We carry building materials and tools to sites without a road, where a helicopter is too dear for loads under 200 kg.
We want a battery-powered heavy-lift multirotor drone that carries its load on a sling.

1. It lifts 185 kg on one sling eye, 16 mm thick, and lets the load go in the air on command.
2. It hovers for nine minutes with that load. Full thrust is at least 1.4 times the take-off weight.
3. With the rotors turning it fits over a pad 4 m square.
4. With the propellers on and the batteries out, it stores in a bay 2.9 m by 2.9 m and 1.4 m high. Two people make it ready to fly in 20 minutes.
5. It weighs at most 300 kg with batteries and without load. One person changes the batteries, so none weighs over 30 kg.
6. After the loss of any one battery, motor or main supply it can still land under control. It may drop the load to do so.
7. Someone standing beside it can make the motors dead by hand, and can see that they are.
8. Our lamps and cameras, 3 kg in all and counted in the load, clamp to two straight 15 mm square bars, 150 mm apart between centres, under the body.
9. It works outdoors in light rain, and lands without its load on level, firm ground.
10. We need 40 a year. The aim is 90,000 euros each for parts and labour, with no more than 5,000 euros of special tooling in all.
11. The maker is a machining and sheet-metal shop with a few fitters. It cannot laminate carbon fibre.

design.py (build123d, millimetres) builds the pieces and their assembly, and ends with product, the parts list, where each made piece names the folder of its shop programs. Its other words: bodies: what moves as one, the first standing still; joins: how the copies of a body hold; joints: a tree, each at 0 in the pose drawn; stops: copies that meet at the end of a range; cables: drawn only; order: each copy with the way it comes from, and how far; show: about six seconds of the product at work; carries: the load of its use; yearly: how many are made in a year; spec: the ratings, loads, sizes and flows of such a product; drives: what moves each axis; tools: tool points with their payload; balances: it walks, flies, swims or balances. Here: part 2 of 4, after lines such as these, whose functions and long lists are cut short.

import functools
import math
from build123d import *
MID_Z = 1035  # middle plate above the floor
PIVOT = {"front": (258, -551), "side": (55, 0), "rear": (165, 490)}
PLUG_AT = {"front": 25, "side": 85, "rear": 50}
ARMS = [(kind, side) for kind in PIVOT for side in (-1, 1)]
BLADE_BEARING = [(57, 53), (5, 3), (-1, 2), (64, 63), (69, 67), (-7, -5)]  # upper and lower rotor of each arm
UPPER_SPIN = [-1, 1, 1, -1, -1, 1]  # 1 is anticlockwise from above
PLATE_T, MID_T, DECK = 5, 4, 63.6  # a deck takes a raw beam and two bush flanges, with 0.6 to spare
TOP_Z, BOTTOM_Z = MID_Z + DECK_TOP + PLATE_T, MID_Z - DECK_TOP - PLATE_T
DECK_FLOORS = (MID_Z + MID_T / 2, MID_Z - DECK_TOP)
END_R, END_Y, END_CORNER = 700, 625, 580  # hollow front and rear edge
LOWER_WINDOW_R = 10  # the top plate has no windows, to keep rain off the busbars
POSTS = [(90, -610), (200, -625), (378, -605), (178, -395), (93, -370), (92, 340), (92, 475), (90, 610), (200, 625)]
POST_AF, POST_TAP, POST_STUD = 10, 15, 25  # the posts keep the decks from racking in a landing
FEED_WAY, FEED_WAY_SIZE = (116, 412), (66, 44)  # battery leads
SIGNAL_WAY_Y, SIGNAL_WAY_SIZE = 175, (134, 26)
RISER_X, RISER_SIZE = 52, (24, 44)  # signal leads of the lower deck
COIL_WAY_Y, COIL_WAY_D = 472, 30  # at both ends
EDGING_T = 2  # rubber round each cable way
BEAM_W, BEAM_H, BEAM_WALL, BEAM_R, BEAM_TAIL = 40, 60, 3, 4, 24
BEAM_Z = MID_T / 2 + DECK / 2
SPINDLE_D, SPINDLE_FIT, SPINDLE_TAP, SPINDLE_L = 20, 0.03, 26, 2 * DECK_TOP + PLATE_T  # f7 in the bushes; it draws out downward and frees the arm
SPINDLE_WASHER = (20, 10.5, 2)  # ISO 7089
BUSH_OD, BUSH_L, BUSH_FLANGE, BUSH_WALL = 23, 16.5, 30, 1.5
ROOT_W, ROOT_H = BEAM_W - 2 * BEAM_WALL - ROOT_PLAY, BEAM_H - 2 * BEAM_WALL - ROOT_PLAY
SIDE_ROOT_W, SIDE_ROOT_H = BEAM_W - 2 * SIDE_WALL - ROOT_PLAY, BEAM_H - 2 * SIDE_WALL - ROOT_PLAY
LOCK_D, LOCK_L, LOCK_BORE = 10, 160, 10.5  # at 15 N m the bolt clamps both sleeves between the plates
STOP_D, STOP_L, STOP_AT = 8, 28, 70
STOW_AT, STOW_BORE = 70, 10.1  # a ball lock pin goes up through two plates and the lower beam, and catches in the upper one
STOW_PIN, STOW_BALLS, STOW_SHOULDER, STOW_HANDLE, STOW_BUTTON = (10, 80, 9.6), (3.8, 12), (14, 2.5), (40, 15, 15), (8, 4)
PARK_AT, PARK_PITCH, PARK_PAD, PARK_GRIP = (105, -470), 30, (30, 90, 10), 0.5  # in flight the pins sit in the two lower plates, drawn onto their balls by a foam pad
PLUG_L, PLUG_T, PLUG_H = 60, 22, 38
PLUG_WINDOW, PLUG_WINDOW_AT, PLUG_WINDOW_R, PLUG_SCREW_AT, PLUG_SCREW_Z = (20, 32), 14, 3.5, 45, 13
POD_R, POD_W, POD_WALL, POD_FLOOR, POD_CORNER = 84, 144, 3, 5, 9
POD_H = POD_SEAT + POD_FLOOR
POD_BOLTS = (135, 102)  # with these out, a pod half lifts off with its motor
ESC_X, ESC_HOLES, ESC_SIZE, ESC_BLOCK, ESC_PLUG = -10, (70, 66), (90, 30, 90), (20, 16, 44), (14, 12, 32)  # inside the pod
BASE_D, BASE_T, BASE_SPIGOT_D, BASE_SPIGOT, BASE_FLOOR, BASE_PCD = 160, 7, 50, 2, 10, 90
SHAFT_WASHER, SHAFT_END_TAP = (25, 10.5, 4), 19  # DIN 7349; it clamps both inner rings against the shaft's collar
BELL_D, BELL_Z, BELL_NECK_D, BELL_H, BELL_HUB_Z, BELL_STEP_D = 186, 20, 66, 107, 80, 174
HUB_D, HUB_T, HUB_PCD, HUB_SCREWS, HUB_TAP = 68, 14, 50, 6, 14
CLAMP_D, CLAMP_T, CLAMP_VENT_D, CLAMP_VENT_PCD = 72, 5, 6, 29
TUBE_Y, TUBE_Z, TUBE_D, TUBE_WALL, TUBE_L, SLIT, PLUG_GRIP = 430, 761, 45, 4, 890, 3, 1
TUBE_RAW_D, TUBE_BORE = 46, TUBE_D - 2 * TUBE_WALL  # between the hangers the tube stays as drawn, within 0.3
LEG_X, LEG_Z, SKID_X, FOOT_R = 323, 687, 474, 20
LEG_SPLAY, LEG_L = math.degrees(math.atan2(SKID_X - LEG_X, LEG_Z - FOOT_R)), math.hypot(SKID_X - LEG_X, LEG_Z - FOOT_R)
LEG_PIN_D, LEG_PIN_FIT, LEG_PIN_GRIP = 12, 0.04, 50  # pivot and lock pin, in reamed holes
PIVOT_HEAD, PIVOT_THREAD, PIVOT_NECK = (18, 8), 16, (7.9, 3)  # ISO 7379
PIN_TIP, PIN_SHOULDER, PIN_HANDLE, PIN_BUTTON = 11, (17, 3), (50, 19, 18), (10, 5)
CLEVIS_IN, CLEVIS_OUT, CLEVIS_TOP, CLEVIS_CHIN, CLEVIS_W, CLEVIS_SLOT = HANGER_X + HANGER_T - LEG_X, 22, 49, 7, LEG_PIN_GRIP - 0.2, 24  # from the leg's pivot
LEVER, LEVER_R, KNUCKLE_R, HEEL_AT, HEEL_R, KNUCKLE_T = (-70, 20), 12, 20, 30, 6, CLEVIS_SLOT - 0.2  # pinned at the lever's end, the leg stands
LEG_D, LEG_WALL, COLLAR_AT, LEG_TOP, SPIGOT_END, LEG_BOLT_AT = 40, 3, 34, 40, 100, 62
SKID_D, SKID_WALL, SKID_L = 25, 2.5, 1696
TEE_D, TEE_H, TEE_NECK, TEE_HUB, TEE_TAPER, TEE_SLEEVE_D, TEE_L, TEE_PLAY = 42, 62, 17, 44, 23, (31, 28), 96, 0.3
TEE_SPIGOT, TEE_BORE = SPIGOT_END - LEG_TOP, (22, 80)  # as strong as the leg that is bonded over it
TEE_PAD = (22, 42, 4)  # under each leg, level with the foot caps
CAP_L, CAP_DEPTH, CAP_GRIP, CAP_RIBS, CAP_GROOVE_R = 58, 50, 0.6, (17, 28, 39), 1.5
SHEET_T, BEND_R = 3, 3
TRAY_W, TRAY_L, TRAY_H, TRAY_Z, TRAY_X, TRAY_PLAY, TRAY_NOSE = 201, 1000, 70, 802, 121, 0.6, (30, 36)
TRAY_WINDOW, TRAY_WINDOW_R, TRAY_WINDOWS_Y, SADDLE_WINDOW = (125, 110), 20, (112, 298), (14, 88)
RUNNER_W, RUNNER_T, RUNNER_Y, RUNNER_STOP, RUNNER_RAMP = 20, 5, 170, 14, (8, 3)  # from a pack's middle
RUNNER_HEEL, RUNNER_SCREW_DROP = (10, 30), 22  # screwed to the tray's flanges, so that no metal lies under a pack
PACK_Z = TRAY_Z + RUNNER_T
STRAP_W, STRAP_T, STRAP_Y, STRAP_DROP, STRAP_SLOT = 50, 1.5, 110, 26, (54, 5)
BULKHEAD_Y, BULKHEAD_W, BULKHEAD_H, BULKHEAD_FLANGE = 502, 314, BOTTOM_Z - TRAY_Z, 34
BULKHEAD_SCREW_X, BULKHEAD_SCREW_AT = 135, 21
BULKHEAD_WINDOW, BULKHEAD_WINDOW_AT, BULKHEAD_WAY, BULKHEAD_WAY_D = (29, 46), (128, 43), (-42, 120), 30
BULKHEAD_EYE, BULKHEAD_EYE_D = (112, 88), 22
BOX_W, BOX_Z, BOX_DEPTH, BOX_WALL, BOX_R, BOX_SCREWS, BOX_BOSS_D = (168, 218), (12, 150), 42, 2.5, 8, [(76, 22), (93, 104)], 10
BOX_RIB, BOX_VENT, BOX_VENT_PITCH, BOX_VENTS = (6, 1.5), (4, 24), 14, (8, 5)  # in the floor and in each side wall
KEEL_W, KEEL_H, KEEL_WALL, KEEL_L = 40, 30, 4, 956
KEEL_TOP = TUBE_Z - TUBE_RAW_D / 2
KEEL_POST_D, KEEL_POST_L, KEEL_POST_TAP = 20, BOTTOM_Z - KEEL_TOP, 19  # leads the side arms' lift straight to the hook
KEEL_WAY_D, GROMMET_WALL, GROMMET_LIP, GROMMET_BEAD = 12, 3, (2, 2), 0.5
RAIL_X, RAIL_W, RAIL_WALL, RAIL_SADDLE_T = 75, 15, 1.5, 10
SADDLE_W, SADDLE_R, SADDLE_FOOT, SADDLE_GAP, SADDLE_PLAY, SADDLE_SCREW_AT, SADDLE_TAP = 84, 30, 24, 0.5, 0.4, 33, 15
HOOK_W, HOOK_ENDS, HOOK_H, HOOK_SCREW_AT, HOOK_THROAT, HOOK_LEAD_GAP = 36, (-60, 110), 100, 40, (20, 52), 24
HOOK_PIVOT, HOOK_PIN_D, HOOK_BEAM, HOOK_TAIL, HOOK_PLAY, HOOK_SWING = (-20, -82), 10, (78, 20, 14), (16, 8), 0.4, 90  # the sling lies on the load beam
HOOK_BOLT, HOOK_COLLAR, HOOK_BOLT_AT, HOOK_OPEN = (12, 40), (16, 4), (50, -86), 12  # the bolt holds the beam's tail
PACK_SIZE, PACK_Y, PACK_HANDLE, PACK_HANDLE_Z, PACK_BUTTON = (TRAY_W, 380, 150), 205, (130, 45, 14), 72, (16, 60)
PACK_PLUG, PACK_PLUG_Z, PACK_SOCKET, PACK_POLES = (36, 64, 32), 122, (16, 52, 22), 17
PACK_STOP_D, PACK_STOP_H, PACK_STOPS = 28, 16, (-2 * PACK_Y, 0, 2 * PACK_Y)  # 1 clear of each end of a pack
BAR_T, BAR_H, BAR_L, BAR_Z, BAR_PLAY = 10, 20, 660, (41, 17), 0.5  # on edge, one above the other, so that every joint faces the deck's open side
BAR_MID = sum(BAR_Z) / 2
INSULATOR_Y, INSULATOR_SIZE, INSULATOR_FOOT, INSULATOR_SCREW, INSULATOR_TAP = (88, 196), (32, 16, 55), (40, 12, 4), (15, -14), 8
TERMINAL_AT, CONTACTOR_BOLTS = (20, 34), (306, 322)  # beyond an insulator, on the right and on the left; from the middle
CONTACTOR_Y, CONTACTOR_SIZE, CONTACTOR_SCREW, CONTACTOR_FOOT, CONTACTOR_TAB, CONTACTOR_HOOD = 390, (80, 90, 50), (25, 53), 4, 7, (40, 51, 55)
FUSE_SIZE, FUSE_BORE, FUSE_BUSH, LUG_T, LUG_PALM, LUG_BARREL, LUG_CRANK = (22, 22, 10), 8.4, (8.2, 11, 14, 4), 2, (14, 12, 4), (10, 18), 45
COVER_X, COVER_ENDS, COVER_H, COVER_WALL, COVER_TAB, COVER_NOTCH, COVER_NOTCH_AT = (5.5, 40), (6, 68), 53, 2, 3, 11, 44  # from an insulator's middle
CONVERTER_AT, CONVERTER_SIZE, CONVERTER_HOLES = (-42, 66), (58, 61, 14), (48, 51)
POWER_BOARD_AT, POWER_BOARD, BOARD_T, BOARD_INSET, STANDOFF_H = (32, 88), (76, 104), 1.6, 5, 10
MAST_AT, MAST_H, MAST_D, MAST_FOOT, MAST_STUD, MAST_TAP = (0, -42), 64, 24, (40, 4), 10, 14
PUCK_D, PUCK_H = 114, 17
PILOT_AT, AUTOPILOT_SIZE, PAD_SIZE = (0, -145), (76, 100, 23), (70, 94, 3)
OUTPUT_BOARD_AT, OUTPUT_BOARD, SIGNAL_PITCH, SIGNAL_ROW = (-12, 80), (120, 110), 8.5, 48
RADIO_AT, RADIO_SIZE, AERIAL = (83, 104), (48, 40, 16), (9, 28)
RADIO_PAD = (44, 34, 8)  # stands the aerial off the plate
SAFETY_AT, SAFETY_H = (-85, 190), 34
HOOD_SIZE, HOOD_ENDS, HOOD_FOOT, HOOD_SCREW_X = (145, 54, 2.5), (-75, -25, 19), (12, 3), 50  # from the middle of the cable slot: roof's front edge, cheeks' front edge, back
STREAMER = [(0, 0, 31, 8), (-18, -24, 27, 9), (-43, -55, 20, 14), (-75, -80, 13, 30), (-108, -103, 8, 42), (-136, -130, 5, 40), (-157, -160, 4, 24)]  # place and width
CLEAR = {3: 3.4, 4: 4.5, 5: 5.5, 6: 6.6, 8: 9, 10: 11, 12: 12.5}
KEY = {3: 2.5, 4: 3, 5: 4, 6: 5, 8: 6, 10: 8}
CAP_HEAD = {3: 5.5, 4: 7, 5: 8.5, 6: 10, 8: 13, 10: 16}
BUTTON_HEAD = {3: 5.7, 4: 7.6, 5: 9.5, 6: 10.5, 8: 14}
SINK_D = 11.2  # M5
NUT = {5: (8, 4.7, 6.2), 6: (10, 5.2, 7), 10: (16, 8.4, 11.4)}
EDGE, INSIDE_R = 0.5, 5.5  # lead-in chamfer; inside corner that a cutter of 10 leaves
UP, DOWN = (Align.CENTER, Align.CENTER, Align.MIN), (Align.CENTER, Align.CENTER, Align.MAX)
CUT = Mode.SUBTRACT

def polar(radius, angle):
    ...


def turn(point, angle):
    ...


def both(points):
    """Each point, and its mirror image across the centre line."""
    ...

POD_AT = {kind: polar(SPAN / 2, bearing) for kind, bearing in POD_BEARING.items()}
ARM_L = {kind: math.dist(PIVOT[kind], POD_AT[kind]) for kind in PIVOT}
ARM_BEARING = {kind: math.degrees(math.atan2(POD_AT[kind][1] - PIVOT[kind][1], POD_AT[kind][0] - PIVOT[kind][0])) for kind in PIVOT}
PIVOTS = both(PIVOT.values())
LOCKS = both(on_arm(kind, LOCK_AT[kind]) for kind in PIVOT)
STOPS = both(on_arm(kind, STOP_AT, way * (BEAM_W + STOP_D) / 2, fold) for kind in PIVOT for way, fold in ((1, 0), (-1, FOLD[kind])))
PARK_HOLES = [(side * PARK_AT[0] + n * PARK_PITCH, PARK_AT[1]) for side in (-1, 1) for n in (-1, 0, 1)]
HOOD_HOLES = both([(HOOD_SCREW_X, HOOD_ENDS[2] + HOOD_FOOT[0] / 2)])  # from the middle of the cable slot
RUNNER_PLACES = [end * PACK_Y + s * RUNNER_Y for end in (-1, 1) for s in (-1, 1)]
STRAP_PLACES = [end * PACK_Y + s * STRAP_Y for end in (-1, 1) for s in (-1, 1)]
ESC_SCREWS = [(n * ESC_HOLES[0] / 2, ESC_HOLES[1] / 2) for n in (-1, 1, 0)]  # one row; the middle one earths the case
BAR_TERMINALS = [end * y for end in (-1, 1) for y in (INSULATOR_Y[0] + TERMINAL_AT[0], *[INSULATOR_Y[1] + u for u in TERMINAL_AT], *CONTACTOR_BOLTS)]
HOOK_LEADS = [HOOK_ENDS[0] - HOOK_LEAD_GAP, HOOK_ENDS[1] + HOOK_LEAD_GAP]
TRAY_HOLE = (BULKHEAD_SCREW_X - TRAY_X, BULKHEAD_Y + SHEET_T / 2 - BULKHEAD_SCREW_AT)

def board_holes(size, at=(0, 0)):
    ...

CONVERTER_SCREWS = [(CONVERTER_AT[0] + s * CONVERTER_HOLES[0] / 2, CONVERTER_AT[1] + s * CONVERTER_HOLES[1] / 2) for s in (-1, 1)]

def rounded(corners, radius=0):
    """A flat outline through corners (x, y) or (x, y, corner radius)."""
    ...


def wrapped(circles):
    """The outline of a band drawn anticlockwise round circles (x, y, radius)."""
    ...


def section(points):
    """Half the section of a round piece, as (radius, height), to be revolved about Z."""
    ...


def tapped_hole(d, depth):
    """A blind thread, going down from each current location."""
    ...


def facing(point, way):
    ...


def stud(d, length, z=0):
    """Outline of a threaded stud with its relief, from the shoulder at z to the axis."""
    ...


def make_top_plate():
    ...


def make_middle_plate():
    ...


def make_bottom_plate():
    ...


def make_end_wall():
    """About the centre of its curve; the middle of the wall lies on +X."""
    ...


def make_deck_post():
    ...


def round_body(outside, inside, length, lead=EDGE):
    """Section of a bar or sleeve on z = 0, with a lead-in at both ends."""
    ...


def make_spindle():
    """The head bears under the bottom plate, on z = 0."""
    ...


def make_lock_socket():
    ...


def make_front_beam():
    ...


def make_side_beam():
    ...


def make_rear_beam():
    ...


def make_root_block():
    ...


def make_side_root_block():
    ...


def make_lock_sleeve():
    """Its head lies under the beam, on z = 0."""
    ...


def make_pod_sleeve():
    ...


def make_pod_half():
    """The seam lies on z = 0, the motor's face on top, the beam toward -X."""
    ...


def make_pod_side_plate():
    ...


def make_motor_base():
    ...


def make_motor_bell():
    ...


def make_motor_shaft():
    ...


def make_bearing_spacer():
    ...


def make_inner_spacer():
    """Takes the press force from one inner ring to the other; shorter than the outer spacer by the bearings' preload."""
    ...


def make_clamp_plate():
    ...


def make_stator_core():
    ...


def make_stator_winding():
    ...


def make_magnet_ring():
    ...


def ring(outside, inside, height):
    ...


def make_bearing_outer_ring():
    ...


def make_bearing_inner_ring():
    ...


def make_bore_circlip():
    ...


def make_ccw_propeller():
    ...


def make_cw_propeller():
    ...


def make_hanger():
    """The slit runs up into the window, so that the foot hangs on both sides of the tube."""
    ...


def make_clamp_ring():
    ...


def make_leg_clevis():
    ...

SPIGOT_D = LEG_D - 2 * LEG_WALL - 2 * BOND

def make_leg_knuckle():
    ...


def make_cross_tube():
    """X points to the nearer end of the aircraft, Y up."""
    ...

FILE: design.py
def make_skid():
    with BuildPart() as skid:
        with BuildSketch():
            Circle(SKID_D / 2)
            Circle(SKID_D / 2 - SKID_WALL, mode=CUT)
        extrude(amount=SKID_L / 2, both=True)
    return skid.part


def make_leg():
    """Down -Z from the leg's pivot."""
    with BuildPart() as leg:
        with BuildSketch(Plane.XY.offset(-LEG_TOP)):
            Circle(LEG_D / 2)
            Circle(LEG_D / 2 - LEG_WALL, mode=CUT)
        extrude(amount=LEG_TOP + TEE_H - LEG_L)
        with Locations(facing((0, 0, -LEG_BOLT_AT), (0, 1, 0))):
            Hole(CLEAR[5] / 2)
    return leg.part


def tee_outline():
    """Across the skid, Y up the leg; the sole lies level for the pad."""
    hub = (0, 0, FOOT_R - TEE_PAD[2])
    sole = [(*turn((s * TEE_PAD[0] / 2, -hub[2]), -LEG_SPLAY), 0) for s in (-1, 1)]
    return wrapped([(-TEE_TAPER, TEE_H, 0), hub, *sole, hub, (TEE_TAPER, TEE_H, 0)])


def make_skid_tee():
    """The skid runs along Y, the leg comes down Z."""
    (root, mouth), r, top = (d / 2 for d in TEE_SLEEVE_D), SPIGOT_D / 2, TEE_H + TEE_SPIGOT
    bore, end = (SKID_D + TEE_PLAY) / 2, TEE_L / 2
    with BuildPart() as tee:
        with Locations((0, 0, TEE_NECK)):
            Cylinder(TEE_D / 2, TEE_H - TEE_NECK, align=UP)
            Box(TEE_D, TEE_HUB, TEE_NECK + FOOT_R, align=DOWN)
        extrude(Plane.XZ * tee_outline(), TEE_HUB / 2, both=True, mode=Mode.INTERSECT)
        revolve(section([(0, TEE_H), (r, TEE_H), (r, top - 2 * EDGE), (r - 2 * EDGE, top), (0, top)]), Axis.Z)
        revolve(rounded([(0, -end), (mouth, -end), (root, -TEE_HUB / 2), (root, TEE_HUB / 2), (mouth, end), (0, end)]), Axis.Y)
        with Locations((0, 0, top)):
            Cylinder(TEE_BORE[0] / 2, TEE_BORE[1], align=DOWN, mode=CUT)
        revolve(rounded([(0, -end), (bore + EDGE, -end), (bore, EDGE - end), (bore, end - EDGE), (bore + EDGE, end), (0, end)]), Axis.Y, mode=CUT)
    return tee.part


def make_tee_pad():
    return pad(TEE_PAD, 2)


def make_foot_cap():
    """Mouth on z = 0."""
    bore = (SKID_D - CAP_GRIP) / 2
    with BuildPart() as cap:
        revolve(section([(bore, 1), (bore + 1, 0), (FOOT_R - 4, 0, 1), (FOOT_R, 11, 12), (FOOT_R, CAP_L - 10, 10), (FOOT_R - 6, CAP_L, 5), (0, CAP_L), (0, CAP_DEPTH), (bore, CAP_DEPTH)]), Axis.Z)
        with Locations(*[(0, 0, z) for z in CAP_RIBS]):
            Torus(FOOT_R + CAP_GROOVE_R / 3, CAP_GROOVE_R, mode=CUT)
    return cap.part


def make_battery_tray():
    """A channel along Y, its top on z = 0; the cross tubes pass through its flanges."""
    w, end, outer = TRAY_W / 2, TRAY_L / 2, BEND_R + SHEET_T
    with BuildPart() as tray:
        extrude(Plane.XZ * rounded([(-w, -TRAY_H), (SHEET_T - w, -TRAY_H), (SHEET_T - w, -SHEET_T, BEND_R), (w - SHEET_T, -SHEET_T, BEND_R), (w - SHEET_T, -TRAY_H), (w, -TRAY_H),
                                    (w, 0, outer), (-w, 0, outer)]), end, both=True)
        with BuildSketch(Plane.YZ):
            with Locations(*both([(TUBE_Y, TUBE_Z - TRAY_Z)])):
                Circle((TUBE_RAW_D + TRAY_PLAY) / 2)
            with Locations(*[(y, -STRAP_DROP - STRAP_SLOT[1] / 2) for y in STRAP_PLACES]):
                RectangleRounded(*STRAP_SLOT, 1)
            with Locations(*[(y, -RUNNER_SCREW_DROP) for y in RUNNER_PLACES]):
                Circle(CLEAR[5] / 2)
            for s in (-1, 1):
                add(rounded([(s * end, -TRAY_H), (s * (end - TRAY_NOSE[0]), -TRAY_H), (s * end, TRAY_NOSE[1] - TRAY_H)]))
        extrude(amount=TRAY_W, both=True, mode=CUT)
        with BuildSketch():
            with Locations(*[(0, s * y) for y in TRAY_WINDOWS_Y for s in (-1, 1)]):
                RectangleRounded(*TRAY_WINDOW, TRAY_WINDOW_R)
            with Locations(*[(RAIL_X - TRAY_X, s * TUBE_Y) for s in (-1, 1)]):
                RectangleRounded(*SADDLE_WINDOW, 2)  # lets the rail saddles through
            with Locations(*[(TRAY_HOLE[0], s * TRAY_HOLE[1]) for s in (-1, 1)]):
                Circle(CLEAR[5] / 2)
            with Locations(*[(0, y) for y in PACK_STOPS]):
                Circle(CLEAR[6] / 2)
        extrude(amount=-SHEET_T, mode=CUT)
    return tray.part


def make_pack_stop():
    with BuildPart() as stop:
        revolve(round_body(PACK_STOP_D, CLEAR[6], PACK_STOP_H), Axis.Z)
    return stop.part


def runner_outline():
    """Astride a tray: X points outward, Y up from its top. The pack slides up the ramp and seats on the stop; the heels bear on the flanges."""
    w, end, low, top = TRAY_W / 2, TRAY_W / 2 + RUNNER_HEEL[0], -RUNNER_HEEL[1], RUNNER_T + RUNNER_STOP
    return rounded([(w, 0), (w, low), (end, low), (end, RUNNER_T - RUNNER_RAMP[1]), (end - RUNNER_RAMP[0], RUNNER_T), (-w, RUNNER_T), (-w, top), (-end, top), (-end, low), (-w, low), (-w, 0)], 2)


def make_battery_runner():
    with BuildPart() as runner:
        extrude(runner_outline(), RUNNER_W)
        with Locations(facing((0, -RUNNER_SCREW_DROP, RUNNER_W / 2), (1, 0, 0))):
            Hole(CLEAR[5] / 2)
    return runner.part


def make_bulkhead():
    """The web's outer face is z = 0 and Y is up; the top flange points out, the bottom one in."""
    t, h, outer, reach = SHEET_T, BULKHEAD_H, BEND_R + SHEET_T, BULKHEAD_FLANGE
    with BuildPart() as bulkhead:
        extrude(Plane.YZ * rounded([(0, -t - reach), (t, -t - reach), (t, -t, BEND_R), (h, -t, outer), (h, reach), (h - t, reach), (h - t, 0, BEND_R), (0, 0, outer)]), BULKHEAD_W / 2, both=True)
        with BuildSketch():
            with Locations(*both([BULKHEAD_WINDOW_AT])):
                RectangleRounded(*BULKHEAD_WINDOW, 6)
            with Locations(BULKHEAD_WAY):
                Circle(BULKHEAD_WAY_D / 2)
            with Locations(BULKHEAD_EYE):
                Circle(BULKHEAD_EYE_D / 2)
            with Locations(*both(BOX_SCREWS), *board_holes(POWER_BOARD, POWER_BOARD_AT), *CONVERTER_SCREWS):
                Circle(3 / 2)  # M3
        extrude(amount=-t, mode=CUT)
        with Locations(*[facing((s * BULKHEAD_SCREW_X, y, way * BULKHEAD_SCREW_AT - t / 2), (0, 1, 0)) for y, way in ((t, -1), (h, 1)) for s in (-1, 1)]):
            Cylinder(CLEAR[5] / 2, t, align=DOWN, mode=CUT)
    return bulkhead.part


def make_nose_box():
    """In the bulkhead's coordinates, open toward it."""
    # A second one, with the second supply, is on the rear bulkhead
    outline = rounded([(-BOX_W[0] / 2, BOX_Z[0]), (BOX_W[0] / 2, BOX_Z[0]), (BOX_W[1] / 2, BOX_Z[1]), (-BOX_W[1] / 2, BOX_Z[1])], BOX_R)
    with BuildPart() as box:
        extrude(outline, BOX_DEPTH)
        chamfer(box.edges().group_by(Axis.Z)[-1], 1.5)
        with BuildSketch():
            add(outline)
            offset(amount=-BOX_WALL)
            with Locations(*both(BOX_SCREWS)):
                Circle(BOX_BOSS_D / 2 + 1.5, mode=CUT)
        extrude(amount=BOX_DEPTH - BOX_WALL, mode=CUT)
        with BuildSketch(Plane.XY.offset(BOX_DEPTH)):
            with Locations((0, sum(BOX_Z) / 2)):
                SlotOverall(BOX_Z[1] - BOX_Z[0] - 2 * BOX_R, BOX_RIB[0], rotation=90)
        extrude(amount=BOX_RIB[1])
        with Locations(*both(BOX_SCREWS)):
            Hole(CLEAR[3] / 2)
        with BuildSketch(Plane.XZ):  # vents in the floor
            with Locations((0, BOX_DEPTH / 2)):
                with GridLocations(BOX_VENT_PITCH, 0, BOX_VENTS[0], 1):
                    Rectangle(*BOX_VENT)
        extrude(amount=-sum(BOX_Z) / 2, mode=CUT)
        with BuildSketch(Plane.YZ):  # and in the side walls, between the screws; the roof stays shut to the rain
            with Locations((sum(y for x, y in BOX_SCREWS) / 2, BOX_DEPTH / 2)):
                with GridLocations(BOX_VENT_PITCH, 0, BOX_VENTS[1], 1):
                    Rectangle(*BOX_VENT)
        extrude(amount=BOX_W[1], both=True, mode=CUT)
    return box.part


SADDLE_HOLES = [y + s * SADDLE_SCREW_AT for y in (-TUBE_Y, TUBE_Y) for s in (-1, 1)]


def box_tube(width, height, wall, holes):
    with BuildPart() as part:
        with BuildSketch(Plane.XZ):
            Rectangle(width, height)
            Rectangle(width - 2 * wall, height - 2 * wall, mode=CUT)
        extrude(amount=KEEL_L / 2, both=True)
        for y, upper, lower in holes:
            with Locations((0, y)):
                Cylinder(upper / 2, height, align=UP, mode=CUT)
                Cylinder(lower / 2, height, align=DOWN, mode=CUT)
    return part.part


# Place, hole in the upper wall, hole in the lower wall: each screw clamps one wall, and its head passes through the other
KEEL_HOLES = [(y, CLEAR[6], CAP_HEAD[6] + 1) for y in SADDLE_HOLES] + [(s * HOOK_SCREW_AT, CAP_HEAD[8] + 1, CLEAR[8]) for s in (-1, 1)]
KEEL_HOLES += [(0, CLEAR[8], CAP_HEAD[8] + 1), *[(y, KEEL_WAY_D, KEEL_WAY_D) for y in HOOK_LEADS]]
RAIL_HOLES = [(y, CLEAR[4], CAP_HEAD[4] + 1) for y in SADDLE_HOLES]


def make_keel():
    return box_tube(KEEL_W, KEEL_H, KEEL_WALL, KEEL_HOLES)


def make_keel_post():
    with BuildPart() as post:
        revolve(round_body(KEEL_POST_D, 0, KEEL_POST_L), Axis.Z)
        with Locations(facing((0, 0, 0), (0, 0, -1)), (0, 0, KEEL_POST_L)):
            tapped_hole(8, KEEL_POST_TAP)
    return post.part


def make_payload_rail():
    return box_tube(RAIL_W, RAIL_W, RAIL_WALL, RAIL_HOLES)


SADDLE_SOLE = SADDLE_GAP - TUBE_RAW_D / 2  # the gap lets the screws draw the tube down


def saddle_outline():
    """The seat's crown lies on the tube; its sides pass the largest tube that is drawn."""
    r, w, top = (TUBE_RAW_D + SADDLE_PLAY) / 2, SADDLE_W / 2, SADDLE_SOLE + SADDLE_FOOT
    with BuildSketch() as flat:
        add(wrapped([(-w, SADDLE_SOLE, 0), (w, SADDLE_SOLE, 0), (w - 6, top - 6, 6), (0, 0, SADDLE_R), (6 - w, top - 6, 6)]))
        with Locations((0, -SADDLE_PLAY / 2)):
            Circle(r, mode=CUT)
            Rectangle(2 * r, SADDLE_W, align=(Align.CENTER, Align.MAX), mode=CUT)
    return flat.sketch


def saddle(width, screw):
    with BuildPart() as part:
        extrude(saddle_outline(), width / 2, both=True)
        with Locations(*[facing((s * SADDLE_SCREW_AT, SADDLE_SOLE, 0), (0, -1, 0)) for s in (-1, 1)]):
            tapped_hole(screw, SADDLE_TAP)
    return part.part


def make_keel_saddle():
    return saddle(KEEL_W, 6)


def make_rail_saddle():
    return saddle(RAIL_SADDLE_T, 4)


# ---------------------------------------------------------------- electrics that are made
def make_busbar():
    with BuildPart() as bar:
        Box(BAR_T, BAR_L, BAR_H)
        with Locations(*[facing((0, y, 0), (1, 0, 0)) for y in BAR_TERMINALS]):
            Hole(6 / 2)  # M6
    return bar.part


def make_busbar_cover():
    """Over one motor's fuse and lugs, about the middle of the insulator that it is screwed to. It draws off along +X, past the leads."""
    (inner, outer), (near, far), post = COVER_X, COVER_ENDS, INSULATOR_SIZE[0] / 2
    corner = (Align.MIN, Align.MIN, Align.CENTER)
    with BuildPart() as cover:
        with Locations((inner, near)):
            Box(outer - inner, far - near, COVER_H, align=corner)
        chamfer(cover.edges().group_by(Axis.X)[-1], 1)
        with Locations((0, near + COVER_WALL)):
            Box(outer - COVER_WALL, far - near - 2 * COVER_WALL, COVER_H - 2 * COVER_WALL, align=corner, mode=CUT)
        Box(2 * post, INSULATOR_SIZE[1] + BAR_PLAY, COVER_H, mode=CUT)
        with Locations((post, -INSULATOR_SIZE[1] / 2)):
            Box(COVER_TAB, INSULATOR_SIZE[1] / 2 + near, COVER_H / 2, align=corner)
        with Locations(*[(0, COVER_NOTCH_AT, height - BAR_MID) for height in BAR_Z]):  # for the leads, too narrow for a finger
            Box(outer, far, COVER_NOTCH, align=corner, mode=CUT)
        with Locations(facing((0, 0, 0), (1, 0, 0))):
            Hole(CLEAR[4] / 2)
    return cover.part


def make_cable_hood():
    """About the middle of the top plate's cable slot; open to the front, where the leads cross to the output board."""
    (width, height, wall), (front, cheek, back), (reach, foot) = HOOD_SIZE, HOOD_ENDS, HOOD_FOOT
    with BuildPart() as hood:
        extrude(Plane.YZ * rounded([(cheek, 0), (back + reach, 0), (back + reach, foot), (back, foot), (back, height), (front, height), (front, height - wall), (cheek, height - wall)]),
                width / 2, both=True)
        with Locations((0, back - wall)):
            Box(width - 2 * wall, back - wall - front, height - wall, align=(Align.CENTER, Align.MAX, Align.MIN), mode=CUT)
        with Locations(*HOOD_HOLES):
            Hole(CLEAR[4] / 2)
    return hood.part


def make_mast():
    r, foot = MAST_D / 2, MAST_FOOT[0] / 2
    with BuildPart() as mast:
        revolve(section([(0, 0), (foot, 0), (foot, MAST_FOOT[1]), (r, MAST_FOOT[1] + foot - r), (r, MAST_H), *stud(8, MAST_STUD, MAST_H)]), Axis.Z)
        with Locations(facing((0, 0, 0), (0, 0, -1))):
            tapped_hole(6, MAST_TAP)
    return mast.part


def pad(size, corner):
    with BuildPart() as part:
        with BuildSketch():
            RectangleRounded(*size[:2], corner)
        extrude(amount=size[2])
    return part.part


def make_damper_pad():
    return pad(PAD_SIZE, 6)


def make_radio_pad():
    return pad(RADIO_PAD, 4)


def make_pin_pad():
    with BuildPart() as part:
        with BuildSketch():
            RectangleRounded(*PARK_PAD[:2], 4, rotation=90)
            with GridLocations(PARK_PITCH, 0, 3, 1):
                Circle((STOW_PIN[0] - PARK_GRIP) / 2, mode=CUT)
        extrude(amount=PARK_PAD[2])
    return part.part


def bare_board(size):
    with BuildPart() as board:
        with BuildSketch():
            Rectangle(*size)
            with Locations(*board_holes(size)):
                Circle(3.2 / 2, mode=CUT)
        extrude(amount=BOARD_T)
    return board.part


def make_output_board():
    return bare_board(OUTPUT_BOARD)


def make_power_board():
    return bare_board(POWER_BOARD)


# ---------------------------------------------------------------- bought units
def make_flanged_bush():
    r, flange, bore = BUSH_OD / 2, BUSH_FLANGE / 2, SPINDLE_D / 2
    with BuildPart() as bush:
        revolve(section([(bore, BUSH_WALL - BUSH_L), (r - 0.2, BUSH_WALL - BUSH_L), (r, BUSH_WALL - BUSH_L + 0.6), (r, 0), (flange, 0), (flange, BUSH_WALL),
                         (bore + 1, BUSH_WALL), (bore, BUSH_WALL - 1)]), Axis.Z)
    return bush.part


def grommet(hole, panel, catch):
    """Its groove takes the panel from z = 0 down; the far lip stands out by catch and tapers, so that it can be pushed in."""
    r, bore, lip, rim = hole / 2, hole / 2 - GROMMET_WALL, hole / 2 + GROMMET_LIP[0], GROMMET_LIP[1]
    with BuildPart() as part:
        revolve(section([(bore, -panel - rim, 0.8), (r + catch - 1, -panel - rim), (r + catch, -panel), (r, -panel), (r, 0), (lip, 0), (lip, rim, 1), (bore, rim, 0.8)]), Axis.Z)
    return part.part


def make_keel_grommet():
    return grommet(KEEL_WAY_D, KEEL_WALL, GROMMET_BEAD)


def make_bulkhead_grommet():
    return grommet(BULKHEAD_WAY_D, SHEET_T, GROMMET_LIP[0])


def edging(way, panel):
    """Lines the opening way in a panel from z = 0 down: a lip above, a bead below."""
    with BuildPart() as part:
        for grow, low, high in ((GROMMET_LIP[0], 0, EDGING_T), (0, -panel, 0), (GROMMET_BEAD, -panel - EDGING_T, -panel), (-EDGING_T, -panel - EDGING_T, EDGING_T)):
            with BuildSketch(Plane.XY.offset(low)):
                add(way)
                if grow:
                    offset(amount=grow)
            extrude(amount=high - low, mode=CUT if grow < 0 else Mode.ADD)
    return part.part

def make_feed_edging():
    return edging(RectangleRounded(*FEED_WAY_SIZE, LOWER_WINDOW_R), PLATE_T)


def make_middle_feed_edging():
    return edging(RectangleRounded(*FEED_WAY_SIZE, LOWER_WINDOW_R), MID_T)


def make_riser_edging():
    return edging(RectangleRounded(*RISER_SIZE, LOWER_WINDOW_R), MID_T)


def make_signal_edging():
    return edging(SlotOverall(*SIGNAL_WAY_SIZE), PLATE_T)


def make_coil_grommet():
    return grommet(COIL_WAY_D, PLATE_T, GROMMET_BEAD)


def make_middle_coil_grommet():
    return grommet(COIL_WAY_D, MID_T, GROMMET_BEAD)


def make_tube_plug():
    """The tube's end lies on z = 0."""
    r, bore, rib = TUBE_D / 2, TUBE_BORE / 2, (TUBE_BORE + PLUG_GRIP) / 2
    with BuildPart() as plug:
        revolve(section([(0, 0), (bore - 3, 0), (bore - 3, -14), (bore - 1, -14), (rib, -11), (rib, -2), (bore - 0.5, -1), (bore - 0.5, 0), (r, 0), (r, 2, 1.5), (0, 2)]), Axis.Z)
    return plug.part


def make_arm_plug():
    """Panel socket and its mated plug, on the beam's wall at z = 0."""
    with BuildPart() as plug:
        Box(PLUG_L, PLUG_H, PLUG_T, align=(Align.MIN, Align.CENTER, Align.MIN))
        chamfer(plug.edges().group_by(Axis.Z)[-1], 2)
        with BuildSketch():
            with Locations((PLUG_WINDOW_AT, 0)):
                RectangleRounded(PLUG_WINDOW[0] - 0.4, PLUG_WINDOW[1] - 0.4, PLUG_WINDOW_R)
        extrude(amount=-14)
        with Locations(*[(PLUG_SCREW_AT, s * PLUG_SCREW_Z) for s in (-1, 1)]):
            Hole(CLEAR[3] / 2)
    return plug.part


ESC_THREADS = [(x, s * h) for x, h in ESC_SCREWS for s in (-1, 1)]


def make_speed_controller():
    """Its cooling face lies on y = 0, against the pod's wall. It is drawn with the motor's keyed plug in its socket."""
    with BuildPart() as unit:
        Box(*ESC_SIZE, align=(Align.CENTER, Align.MAX, Align.CENTER))
        with Locations((0, -ESC_SIZE[1], 0)):
            with Locations((-ESC_SIZE[0] / 2, 0, 0)):
                with Locations(*[(x, 0, 0) for x in range(8, 90, 8)]):
                    Box(4, 12, ESC_SIZE[2], mode=CUT)  # fins
            with Locations((20, 8, 10)):
                Box(ESC_BLOCK[0], ESC_BLOCK[1] + 8, ESC_BLOCK[2], align=(Align.CENTER, Align.MAX, Align.CENTER))
            with Locations((20 + ESC_BLOCK[0] / 2, -ESC_BLOCK[1] / 2, 10)):
                Box(*ESC_PLUG, align=(Align.MIN, Align.CENTER, Align.CENTER))
        with Locations(*[facing((x, 0, h), (0, 1, 0)) for x, h in ESC_THREADS]):
            Cylinder(4 / 2, 10, align=DOWN, mode=CUT)
    return unit.part


def make_battery_pack():
    """Cells in a hard polycarbonate case; handle, socket and power button are on its outer face, +X."""
    face, (span, reach, bar) = PACK_SIZE[0] / 2, PACK_HANDLE
    with BuildPart() as pack:
        Box(*PACK_SIZE, align=UP)
        fillet(pack.edges().filter_by(Axis.Y), 6)
        with BuildSketch(Plane.XY.offset(PACK_HANDLE_Z)):
            with Locations((face, 0)):
                RectangleRounded(2 * reach, span, bar + 6)
                RectangleRounded(2 * (reach - bar), span - 2 * bar, 6, mode=CUT)
        extrude(amount=bar / 2, both=True)
        with Locations((face, 0, PACK_PLUG_Z)):
            Box(*PACK_SOCKET, align=(Align.MAX, Align.CENTER, Align.CENTER), mode=CUT)
        with Locations(facing((face, PACK_BUTTON[1], PACK_PLUG_Z), (1, 0, 0))):
            Cylinder(PACK_BUTTON[0] / 2, 2, align=UP)
    return pack.part


def make_pack_plug():
    """Its hood lies on the pack's face, at x = 0."""
    with BuildPart() as plug:
        Box(*PACK_PLUG, align=(Align.MIN, Align.CENTER, Align.CENTER))
        fillet(plug.edges().filter_by(Axis.X), 4)
        Box(PACK_SOCKET[0] - 1, *PACK_SOCKET[1:], align=(Align.MAX, Align.CENTER, Align.CENTER))
        chamfer(plug.edges().group_by(Axis.X)[0], 1)
    return plug.part


def make_battery_strap():
    with BuildPart() as strap:
        with BuildSketch(Plane.XZ):
            for grow, mode in ((STRAP_T, Mode.ADD), (0, CUT)):
                w, low, high = TRAY_W / 2 + grow, -RUNNER_T - STRAP_DROP - grow, PACK_SIZE[2] + grow
                add(rounded([(-w, low, grow), (w, low, grow), (w, high, 6 + grow), (-w, high, 6 + grow)]), mode=mode)
            with Locations((TRAY_W / 2 + STRAP_T, PACK_SIZE[2] / 2)):
                Rectangle(6, 44, align=(Align.MIN, Align.CENTER))  # cam buckle
        extrude(amount=STRAP_W / 2, both=True)
    return strap.part


# Place of each screw's head on a contactor's two output tabs, and the side that it faces
CONTACTOR_TERMINALS = [((side * (BAR_T / 2 + CONTACTOR_TAB), y - CONTACTOR_Y, height), (side, 0, 0)) for side, height in zip((1, -1), BAR_Z) for y in CONTACTOR_BOLTS]


def make_contactor():
    """Its hood points to -Y, over the ends of the busbars; inside it a tab lies on one side of each."""
    hood_y = -(CONTACTOR_SIZE[1] + CONTACTOR_HOOD[1]) / 2
    with BuildPart() as unit:
        Box(*CONTACTOR_SIZE, align=UP)
        fillet(unit.edges().filter_by(Axis.Z), 6)
        with Locations((0, CONTACTOR_SCREW[1] - 2)):
            Box(2 * CONTACTOR_SCREW[0] + 14, 18, CONTACTOR_FOOT, align=UP)
        with Locations((0, hood_y)):
            Box(*CONTACTOR_HOOD, align=UP)
        with Locations((-BAR_PLAY / 2, hood_y, BAR_MID)):
            Box(BAR_T + BAR_PLAY, CONTACTOR_HOOD[1], BAR_Z[0] + BAR_H / 2 + BAR_PLAY - BAR_MID, align=UP, mode=CUT)
        with Locations((BAR_PLAY / 2, hood_y)):
            Box(BAR_T + BAR_PLAY, CONTACTOR_HOOD[1], BAR_MID, align=UP, mode=CUT)
        with Locations(*[facing(*terminal) for terminal in CONTACTOR_TERMINALS]):
            Cylinder((CAP_HEAD[6] + 1.5) / 2, CONTACTOR_HOOD[0] / 2, align=UP, mode=CUT)
            Cylinder(CLEAR[6] / 2, CONTACTOR_TAB, align=DOWN, mode=CUT)
        with Locations(*both([CONTACTOR_SCREW])):
            Hole(CLEAR[4] / 2)
    return unit.part


def make_insulator():
    """Both bars pass through it along Y; its foot points to -Y."""
    with BuildPart() as support:
        Box(*INSULATOR_SIZE, align=UP)
        with Locations((0, INSULATOR_SCREW[1])):
            Box(*INSULATOR_FOOT, align=UP)
        with Locations(*[(0, 0, height) for height in BAR_Z]):
            Box(BAR_T + BAR_PLAY, INSULATOR_SIZE[1], BAR_H + BAR_PLAY, mode=CUT)
        with Locations(*both([INSULATOR_SCREW])):
            Hole(CLEAR[4] / 2)
        with Locations(*[facing((s * INSULATOR_SIZE[0] / 2, 0, BAR_MID), (s, 0, 0)) for s in (-1, 1)]):
            Cylinder(4 / 2, INSULATOR_TAP, align=DOWN, mode=CUT)  # M4 inserts
    return support.part


def make_board_standoff():
    with BuildPart() as post:
        with BuildSketch():
            RegularPolygon(5.5 / 2, 6, major_radius=False)
        extrude(amount=STANDOFF_H)
        Cylinder(3 / 2, 5, align=DOWN)
        with Locations((0, 0, STANDOFF_H)):
            Cylinder(3 / 2, 7, align=DOWN, mode=CUT)
    return post.part


def make_fuse():
    """Its two faces are its terminals; one screw through it clamps it between bar and lug, at any angle."""
    with BuildPart() as fuse:
        Box(*FUSE_SIZE, align=UP)
        chamfer(fuse.edges().filter_by(Axis.Z), 3)
        Hole(FUSE_BORE / 2)
    return fuse.part


def make_fuse_bush():
    """Keeps the screw off lug and fuse; its flange lies on z = 0."""
    d, length, flange, rim = FUSE_BUSH
    with BuildPart() as bush:
        revolve(section([(3.1, -length), (d / 2, -length), (d / 2, 0), (flange / 2, 0), (flange / 2, rim), (3.1, rim)]), Axis.Z)
    return bush.part


LUG_BARREL_AT = Pos(LUG_PALM[1], 0, LUG_PALM[2]) * Rot(0, 90 - LUG_CRANK, 0)


def cable_lug(bore):
    """The sleeved barrel is cranked away from the bar."""
    with BuildPart() as lug:
        extrude(wrapped([(0, 0, LUG_PALM[0] / 2), (LUG_PALM[1], 0, 4.5)]), LUG_T)
        with Locations(LUG_BARREL_AT):
            Cylinder(LUG_BARREL[0] / 2, LUG_BARREL[1], align=UP)
        Hole(bore / 2)
    return lug.part


def make_fuse_lug():
    return cable_lug(FUSE_BORE)


def make_return_lug():
    return cable_lug(6.4)


def make_converter():
    with BuildPart() as unit:
        Box(*CONVERTER_SIZE, align=UP)
        with Locations(*[(x - CONVERTER_AT[0], y - CONVERTER_AT[1]) for x, y in CONVERTER_SCREWS]):
            Hole(CLEAR[3] / 2)
    return unit.part


def make_autopilot():
    with BuildPart() as unit:
        w, length, h = AUTOPILOT_SIZE
        Box(w - 16, length - 4, h - 3, align=UP)
        with Locations(*both([(w / 2 - 6, 0)])):
            Box(12, length, h, align=UP)
        chamfer(unit.edges().group_by(Axis.Z)[-1], 2.5)
    return unit.part


def make_autopilot_plug():
    with BuildPart() as plug:
        Box(22, 8, 11, align=(Align.CENTER, Align.MAX, Align.MIN))
        fillet(plug.edges().filter_by(Axis.Y), 2)
    return plug.part


def make_satellite_antenna():
    r = PUCK_D / 2
    with BuildPart() as puck:
        revolve(section([(0, 0), (r - 12, 0), (r, 6, 2), (r, PUCK_H - 3, 4), (r - 16, PUCK_H, 30), (0, PUCK_H)]), Axis.Z)
        Cylinder(8 / 2, MAST_STUD + 2, align=UP, mode=CUT)
    return puck.part


def make_radio():
    with BuildPart() as radio:
        Box(*RADIO_SIZE, align=UP)
        fillet(radio.edges().filter_by(Axis.X), 2.5)
        with Locations((RADIO_SIZE[0] / 2, 0, RADIO_SIZE[2] / 2)):
            Cylinder(AERIAL[0] / 2, AERIAL[1], rotation=(0, 90, 0), align=UP)
    return radio.part


def make_safety_switch():
    with BuildPart() as switch:
        revolve(section([(0, -14), (6, -14), (6, 0), (9, 0), (9, 8), (6, 10), (6, 22), (3, 24), (3, SAFETY_H), (0, SAFETY_H)]), Axis.Z)
    return switch.part


def make_streamer():
    with BuildPart() as streamer:
        across = Vector(STREAMER[-1][1], -STREAMER[-1][0]).normalized()
        for x, y, z, width in STREAMER:
            with BuildSketch(Plane(origin=(x, y, z), x_dir=across, z_dir=(STREAMER[-1][0], STREAMER[-1][1], 0))):
                Rectangle(width, 1.2)
        loft(ruled=True)
        Cylinder(3, 2 * SAFETY_H, align=UP, mode=CUT)
    return streamer.part


def make_hook_body():
    """Hangs from z = 0; the actuator is in its longer end. The load beam's slot ends at its two stops."""
    (front, back), (length, depth, width) = HOOK_ENDS, HOOK_BEAM
    with BuildPart() as hook:
        extrude(Plane.YZ * rounded([(front, 0, 0), (front, -HOOK_H, 16), (back, -HOOK_H, 16), (back, 0, 0)]), HOOK_W / 2, both=True)
        with BuildSketch(Plane.YZ):
            with Locations((0, -HOOK_H)):
                SlotOverall(2 * HOOK_THROAT[1], HOOK_THROAT[0], rotation=90)
        extrude(amount=HOOK_W, both=True, mode=CUT)
        with Locations((0, HOOK_PIVOT[0] - depth / 2, HOOK_PIVOT[1] + depth / 2)):
            Box(width + HOOK_PLAY, depth / 2 + length + 2, HOOK_H, align=(Align.CENTER, Align.MIN, Align.MAX), mode=CUT)
        with Locations(facing((0, *HOOK_PIVOT), (1, 0, 0))):
            Cylinder(HOOK_PIN_D / 2, HOOK_W)
        with Locations(facing((0, *HOOK_BOLT_AT), (0, 1, 0))):
            Cylinder((HOOK_BOLT[0] + 0.1) / 2, HOOK_BOLT[1], align=UP, mode=CUT)
            with Locations((0, 0, HOOK_BOLT[1] - HOOK_COLLAR[1])):
                Cylinder((HOOK_COLLAR[0] + 0.1) / 2, HOOK_COLLAR[1] + HOOK_OPEN, align=UP, mode=CUT)
        with Locations((0, -HOOK_SCREW_AT), (0, HOOK_SCREW_AT)):
            Cylinder(8 / 2, 18, align=DOWN, mode=CUT)
    return hook.part


def make_hook_beam():
    """About its pivot, the tail toward +Y."""
    (length, depth, width), (tail, tail_depth) = HOOK_BEAM, HOOK_TAIL
    top, nose = depth / 2, depth / 2 - 1
    with BuildPart() as load_beam:
        extrude(Plane.YZ * rounded([(-nose, -top, nose), (30, -top, 30), (length - tail, top - tail_depth, 10), (length, top - tail_depth, 1), (length, top, 1), (-nose, top, nose)]),
                width / 2, both=True)
        with Locations(facing((0, 0, 0), (1, 0, 0))):
            Hole((HOOK_PIN_D + 0.1) / 2)
    return load_beam.part


def make_hook_latch():
    """The sliding bolt, its tip on z = 0; the collar ends its stroke both ways."""
    with BuildPart() as latch:
        revolve(round_body(HOOK_BOLT[0], 0, HOOK_BOLT[1], 2 * EDGE), Axis.Z)
        with Locations((0, 0, HOOK_BOLT[1])):
            Cylinder(HOOK_COLLAR[0] / 2, HOOK_COLLAR[1], align=DOWN)
    return latch.part


# ---------------------------------------------------------------- fasteners
def screw(outline, key, top):
    with BuildPart() as part:
        revolve(section(outline), Axis.Z)
        with BuildSketch(Plane.XY.offset(top)):
            RegularPolygon(key / 2, 6, major_radius=False)
        extrude(amount=-0.6 * key, mode=CUT)
    return part.part


@functools.cache
def make_cap_screw(d, length):
    r = CAP_HEAD[d] / 2
    return screw([(0, -length), (d / 2, -length), (d / 2, 0), (r, 0), (r, 0.9 * d), (r - 0.1 * d, d), (0, d)], KEY[d], d)


@functools.cache
def make_button_screw(d, length):
    r, h = BUTTON_HEAD[d] / 2, 0.55 * d
    return screw([(0, -length), (d / 2, -length), (d / 2, 0), (r, 0), (r, 0.15 * h), (0.8 * r, 0.6 * h), (0.45 * r, h), (0, h)], 0.62 * d, h)


@functools.cache
def make_countersunk_screw(length):
    return screw([(0, -length), (2.5, -length), (2.5, 2.5 - SINK_D / 2), (SINK_D / 2, 0), (0, 0)], 3, 0)


def make_post_stud():
    return screw([(0, -POST_STUD), (2.5, -POST_STUD), (2.5, 0), (0, 0)], 2.5, 0)


def make_leg_pivot_bolt():
    """The shoulder ends on z = 0."""
    r, neck, head, top = (LEG_PIN_D - LEG_PIN_FIT) / 2, PIVOT_NECK[0] / 2, PIVOT_HEAD[0] / 2, LEG_PIN_GRIP + PIVOT_HEAD[1]
    return screw([(0, -PIVOT_THREAD), (4, -PIVOT_THREAD), (5, 1 - PIVOT_THREAD), (5, -PIVOT_NECK[1]), (neck, -PIVOT_NECK[1]), (neck, 0), (r, 0), (r, LEG_PIN_GRIP), (head, LEG_PIN_GRIP),
                  (head, top - 1), (head - 1, top), (0, top)], 6, top)


def lock_pin_blank(d, length, shoulder, handle, button):
    """Its shoulder seats on z = 0."""
    r = (d - LEG_PIN_FIT) / 2
    with BuildPart() as pin:
        revolve(section([(0, -length), (r - 2, -length), (r, 2 - length), (r, 0), (shoulder[0] / 2, 0), (shoulder[0] / 2, shoulder[1]), (0, shoulder[1])]), Axis.Z)
        with BuildSketch(Plane.XY.offset(shoulder[1])):
            SlotOverall(*handle[:2])
        extrude(amount=handle[2])
        with Locations((0, 0, shoulder[1] + handle[2])):
            Cylinder(button[0] / 2, button[1], align=UP)
    return pin.part


def make_leg_lock_pin():
    # The two balls that lock it behind the far cheek are drawn in
    return lock_pin_blank(LEG_PIN_D, LEG_PIN_GRIP + PIN_TIP, PIN_SHOULDER, PIN_HANDLE, PIN_BUTTON)


def make_stow_pin():
    (d, grip, tip), (ball, over) = STOW_PIN, STOW_BALLS
    behind = math.sqrt(ball ** 2 - (STOW_BORE + ball - over) ** 2) / 2  # a ball's centre, from the edge of the hole
    with BuildPart() as pin:
        add(lock_pin_blank(d, grip + tip, STOW_SHOULDER, STOW_HANDLE, STOW_BUTTON))
        with Locations(*[(0, s * (over - ball) / 2, -grip - behind) for s in (-1, 1)]):
            Sphere(ball / 2)
    return pin.part


@functools.cache
def make_lock_nut(d):
    across, hexagon, height = NUT[d]
    with BuildPart() as nut:
        with BuildSketch():
            RegularPolygon(across / 2, 6, major_radius=False)
        extrude(amount=hexagon)
        Cylinder(0.46 * across, height, align=UP)
        Hole(d / 2)
    return nut.part


def make_switch_nut():
    with BuildPart() as nut:  # ISO 4035 M12
        with BuildSketch():
            RegularPolygon(18 / 2, 6, major_radius=False)
            Circle(12 / 2, mode=CUT)
        extrude(amount=6)
    return nut.part


def make_spindle_washer():
    return ring(*SPINDLE_WASHER)


def make_shaft_washer():
    return ring(*SHAFT_WASHER)


def make_stop_pin():
    with BuildPart() as pin:
        revolve(round_body(STOP_D, 0, STOP_L), Axis.Z)
    return pin.part


# ---------------------------------------------------------------- places
FLIP = Rot(180, 0, 0)
HALVES = [(i, kind, side, up) for i, (kind, side) in enumerate(ARMS) for up in (1, -1)]  # upper and lower half of each arm
STATIONS = [(sx, sy) for sx in (-1, 1) for sy in (-1, 1)]  # the four legs


def z(height):
    return Pos(0, 0, height)


def arm_place(kind, side):
    return Pos(side * PIVOT[kind][0], PIVOT[kind][1], MID_Z) * Rot(0, 0, 90 - side * (90 - ARM_BEARING[kind]))


def plug_hand(kind, side, up):
    """The side of its half on which a beam carries the plug."""
    return {"front": side * up, "side": -1, "rear": -side * up}[kind]


AT_HALF = [arm_place(kind, side) * Rot(90 - 90 * up, 0, 0) for i, kind, side, up in HALVES]
AT_BEAM = [at * z(BEAM_Z) * Rot(90 - 90 * plug_hand(*half[1:]), 0, 0) for at, half in zip(AT_HALF, HALVES)]
AT_PLUG = [at * Pos(PLUG_AT[half[1]], BEAM_W / 2) * Rot(-90, 0, 0) for at, half in zip(AT_BEAM, HALVES)]
AT_POD = [at * Pos(ARM_L[half[1]], 0) for at, half in zip(AT_HALF, HALVES)]
AT_MOTOR = [at * z(POD_H) for at in AT_POD]
AT_HUB = [Pos(side * POD_AT[kind][0], POD_AT[kind][1], MID_Z) * Rot(0, 0, BLADE_BEARING[i][up < 0]) for i, kind, side, up in HALVES]
AT_ROTOR = [at * Rot(90 - 90 * half[3], 0, 0) * z(POD_H) for at, half in zip(AT_HUB, HALVES)]
AT_PROPELLER = [at * z(half[3] * (POD_H + BELL_H + HUB_T / 2)) for at, half in zip(AT_HUB, HALVES)]
AT_SIDE_PLATE = [at * Pos(ESC_X, POD_W / 2) * Rot(-90, 0, 0) * Rot(0, 0, 90 + 90 * half[3]) for at, half in zip(AT_POD, HALVES)]  # Y up
SPIN = [UPPER_SPIN[i] * up for i, kind, side, up in HALVES]
YELLOW = [k for k, (i, kind, side, up) in enumerate(HALVES) if kind == "side" and up > 0]
AT_GEAR = [Pos(sx * LEG_X, sy * TUBE_Y, LEG_Z) * Rot(0, 0, 90 - 90 * sx) for sx, sy in STATIONS]
AT_LEG = [at * Rot(0, -LEG_SPLAY, 0) for at in AT_GEAR]
AT_LEG_LOCK = [facing((sx * (LEG_X + LEVER[0]), sy * (TUBE_Y - CLEVIS_W / 2), LEG_Z + LEVER[1]), (0, -sy, 0)) for sx, sy in STATIONS]
AT_LEG_PIVOT = [facing((sx * LEG_X, sy * (TUBE_Y + CLEVIS_W / 2 - LEG_PIN_GRIP), LEG_Z), (0, sy, 0)) for sx, sy in STATIONS]
AT_BULKHEAD = [Rot(0, 0, a) * Pos(0, -BULKHEAD_Y - SHEET_T, TRAY_Z) * Rot(90, 0, 0) for a in (0, 180)]
AT_PACK = [Pos(sx * TRAY_X, sy * PACK_Y, PACK_Z) * Rot(0, 0, 90 - 90 * sx) for sx, sy in STATIONS]
AT_RUNNER = [at * Pos(0, s * RUNNER_Y, -RUNNER_T) for at in AT_PACK for s in (-1, 1)]
AT_RUNNER_SCREW = [at * facing((s * TRAY_W / 2, 0, -RUNNER_SCREW_DROP), (s, 0, 0)) for at in AT_RUNNER for s in (-1, 1)]
AT_PACK_STOP = [Pos(sx * TRAY_X, y, TRAY_Z) for sx in (-1, 1) for y in PACK_STOPS]
AT_CONTACTOR = [z(floor) * Rot(0, 0, a) * Pos(0, CONTACTOR_Y) for floor in DECK_FLOORS for a in (180, 0)]
AT_INSULATOR = [z(floor) * Rot(0, 0, a) * Pos(0, y) for floor in DECK_FLOORS for a in (180, 0) for y in INSULATOR_Y]
AT_STOW_PIN = [Pos(*p, DECK_FLOORS[0] - STOW_PIN[1]) * FLIP * Rot(0, 0, 90) for p in PARK_HOLES]
AT_HOOK = z(KEEL_TOP - KEEL_H)
HUB_HOLES = [polar(HUB_PCD / 2, 360 * n / HUB_SCREWS) for n in range(HUB_SCREWS)]
BASE_HOLES = [polar(BASE_PCD / 2, 45 + 90 * n) for n in range(4)]
CLAMP_TOP = BELL_H + HUB_T + CLAMP_T


def upright(x, y, height, sy=1):
    """A flat piece across a cross tube: its X along sy, its Y up."""
    return Plane(origin=(x, y, height), x_dir=(0, sy, 0), z_dir=(sy, 0, 0)).location


def terminal_end(kind, side, up):
    """Whether a half's leads go to the front (-1) or the rear half of the busbars."""
    return {"front": -1, "rear": 1, "side": -side * up}[kind]


def on_bars(kind, side, up, out, along, height):
    """A place on a half's side of the busbars, from its insulator: Z points outward, X away from the aircraft's middle."""
    end = terminal_end(kind, side, up)
    return Plane(origin=(side * out, end * (INSULATOR_Y[kind != "side"] + along), DECK_FLOORS[up < 0] + height), x_dir=(0, end, 0), z_dir=(side, 0, 0)).location


# Plus is the upper bar in the upper deck and the lower bar in the lower one, so that the decks' fields oppose
AT_FUSE, AT_RETURN_LUG = ([on_bars(kind, side, up, BAR_T / 2, TERMINAL_AT[side < 0 and kind != "side"], BAR_Z[up != pole]) for i, kind, side, up in HALVES] for pole in (1, -1))
AT_FUSE_LUG = [at * z(FUSE_SIZE[2]) for at in AT_FUSE]
AT_COVER = [on_bars(*half[1:], 0, 0, BAR_MID) * Plane.ZX.location for half in HALVES]
AT_POWER_BOARD = [at * Pos(*POWER_BOARD_AT, STANDOFF_H) for at in AT_BULKHEAD]
AT_OUTPUT_BOARD = Pos(*OUTPUT_BOARD_AT, TOP_Z + STANDOFF_H)
AT_BOARD_SCREW = [at * Pos(*p) for at in AT_POWER_BOARD for p in board_holes(POWER_BOARD)] + [AT_OUTPUT_BOARD * Pos(*p) for p in board_holes(OUTPUT_BOARD)]
AT_AUTOPILOT = Pos(*PILOT_AT, TOP_Z + PAD_SIZE[2])

if __name__ == "__main__":
    wall, post, spindle, socket, stop = make_end_wall(), make_deck_post(), make_spindle(), make_lock_socket(), make_stop_pin()
    front_beam, side_beam, rear_beam, bush, plug = make_front_beam(), make_side_beam(), make_rear_beam(), make_flanged_bush(), make_arm_plug()
    root_block, lock_sleeve, pod_sleeve, spindle_washer = make_root_block(), make_lock_sleeve(), make_pod_sleeve(), make_spindle_washer()
    side_root_block = make_side_root_block()
    pod, side_plate, controller = make_pod_half(), make_pod_side_plate(), make_speed_controller()
    base, bell, shaft, spacer, clamp_plate = make_motor_base(), make_motor_bell(), make_motor_shaft(), make_bearing_spacer(), make_clamp_plate()
    core, winding, magnets, ccw, cw = make_stator_core(), make_stator_winding(), make_magnet_ring(), make_ccw_propeller(), make_cw_propeller()
    outer_ring, inner_ring, bore_clip, inner_spacer, shaft_washer = make_bearing_outer_ring(), make_bearing_inner_ring(), make_bore_circlip(), make_inner_spacer(), make_shaft_washer()
    cross_tube, hanger, clamp_ring, clevis, knuckle = make_cross_tube(), make_hanger(), make_clamp_ring(), make_leg_clevis(), make_leg_knuckle()
    leg, tee, skid, cap, tee_pad, pivot_bolt, lock_pin = make_leg(), make_skid_tee(), make_skid(), make_foot_cap(), make_tee_pad(), make_leg_pivot_bolt(), make_leg_lock_pin()
    tray, bulkhead, rail, keel_saddle, rail_saddle = make_battery_tray(), make_bulkhead(), make_payload_rail(), make_keel_saddle(), make_rail_saddle()
    pack, strap, contactor, bar, insulator = make_battery_pack(), make_battery_strap(), make_contactor(), make_busbar(), make_insulator()
    fuse, fuse_bush, fuse_lug, return_lug, cover = make_fuse(), make_fuse_bush(), make_fuse_lug(), make_return_lug(), make_busbar_cover()
    standoff, post_stud, stow_pin, pin_pad = make_board_standoff(), make_post_stud(), make_stow_pin(), make_pin_pad()
    runner, pack_plug, tube_plug, keel_grommet, pack_stop = make_battery_runner(), make_pack_plug(), make_tube_plug(), make_keel_grommet(), make_pack_stop()
    box, converter, power_board = make_nose_box(), make_converter(), make_power_board()
    coil_grommet, middle_coil_grommet, bulkhead_grommet = make_coil_grommet(), make_middle_coil_grommet(), make_bulkhead_grommet()
    feed_edging, middle_feed_edging, riser_edging = make_feed_edging(), make_middle_feed_edging(), make_riser_edging()
    assembly = Compound(children=[
        z(BOTTOM_Z) * make_bottom_plate(),  # Bottom plate-1
        z(MID_Z - MID_T / 2) * make_middle_plate(),  # Middle plate-1
        z(TOP_Z - PLATE_T) * make_top_plate(),  # Top plate-1
        *[Pos(0, end * (END_Y + END_R), floor) * Rot(0, 0, -90 * end) * wall for floor in DECK_FLOORS for end in (-1, 1)],  # End wall
        *[Pos(*p, floor) * post for floor in DECK_FLOORS for p in both(POSTS)],  # Deck post
        *[Pos(*p, TOP_Z) * make_button_screw(5, 16) for p in both(POSTS)],  # Post screw
        *[Pos(*p, MID_Z + POST_STUD / 2) * post_stud for p in both(POSTS)],  # Post stud
        *[Pos(*p, BOTTOM_Z) * FLIP * make_countersunk_screw(16) for p in both(POSTS)],  # Lower post screw
        *[Pos(*p, MID_Z - STOP_L / 2) * stop for p in STOPS],  # Stop pin
        *[Pos(*p, BOTTOM_Z) * Rot(0, 0, 30) * spindle for p in PIVOTS],  # Spindle
        *[Pos(*p, TOP_Z) * spindle_washer for p in PIVOTS],  # Spindle washer
        *[Pos(*p, TOP_Z + SPINDLE_WASHER[2]) * make_cap_screw(10, 25) for p in PIVOTS],  # Spindle screw
        *[Pos(*p, BOTTOM_Z) * socket for p in LOCKS],  # Lock socket
        *[Pos(*p, TOP_Z) * make_cap_screw(LOCK_D, LOCK_L) for p in LOCKS],  # Lock bolt
        *[Pos(*p, BOTTOM_Z - PARK_PAD[2]) * pin_pad for p in both([PARK_AT])],  # Pin pad
        *[at * stow_pin for at in AT_STOW_PIN],  # Stow pin
        *[at * front_beam for at in AT_BEAM[:4]],  # Front beam
        *[at * side_beam for at in AT_BEAM[4:8]],  # Side beam
        *[at * rear_beam for at in AT_BEAM[8:]],  # Rear beam

        *[at * z(BEAM_Z - ROOT_H / 2) * root_block for at in AT_HALF[:4] + AT_HALF[8:]],  # Root block
        *[at * z(BEAM_Z - SIDE_ROOT_H / 2) * side_root_block for at in AT_HALF[4:8]],  # Side root block
        *[at * z(BEAM_Z) * end * z(BEAM_H / 2) * bush for at in AT_HALF for end in (Pos(), FLIP)],  # Flanged bush
        *[Pos(*LOCKS[i], MID_Z + up * BEAM_Z - BEAM_H / 2) * lock_sleeve for i, kind, side, up in HALVES],  # Lock sleeve
        *[at * Pos(-x, 0) * pod_sleeve for at in AT_POD for x in POD_BOLTS],  # Pod sleeve
        *[at * plug for k, at in enumerate(AT_PLUG) if k not in YELLOW],  # Black arm plug
        *[AT_PLUG[k] * plug for k in YELLOW],  # Yellow arm plug
        *[at * Pos(PLUG_SCREW_AT, s * PLUG_SCREW_Z, PLUG_T) * make_button_screw(3, 25) for at in AT_PLUG for s in (-1, 1)],  # Plug screw
        *[at * pod for at in AT_POD],  # Pod half
        *[at * side_plate for at in AT_SIDE_PLATE],  # Pod side plate
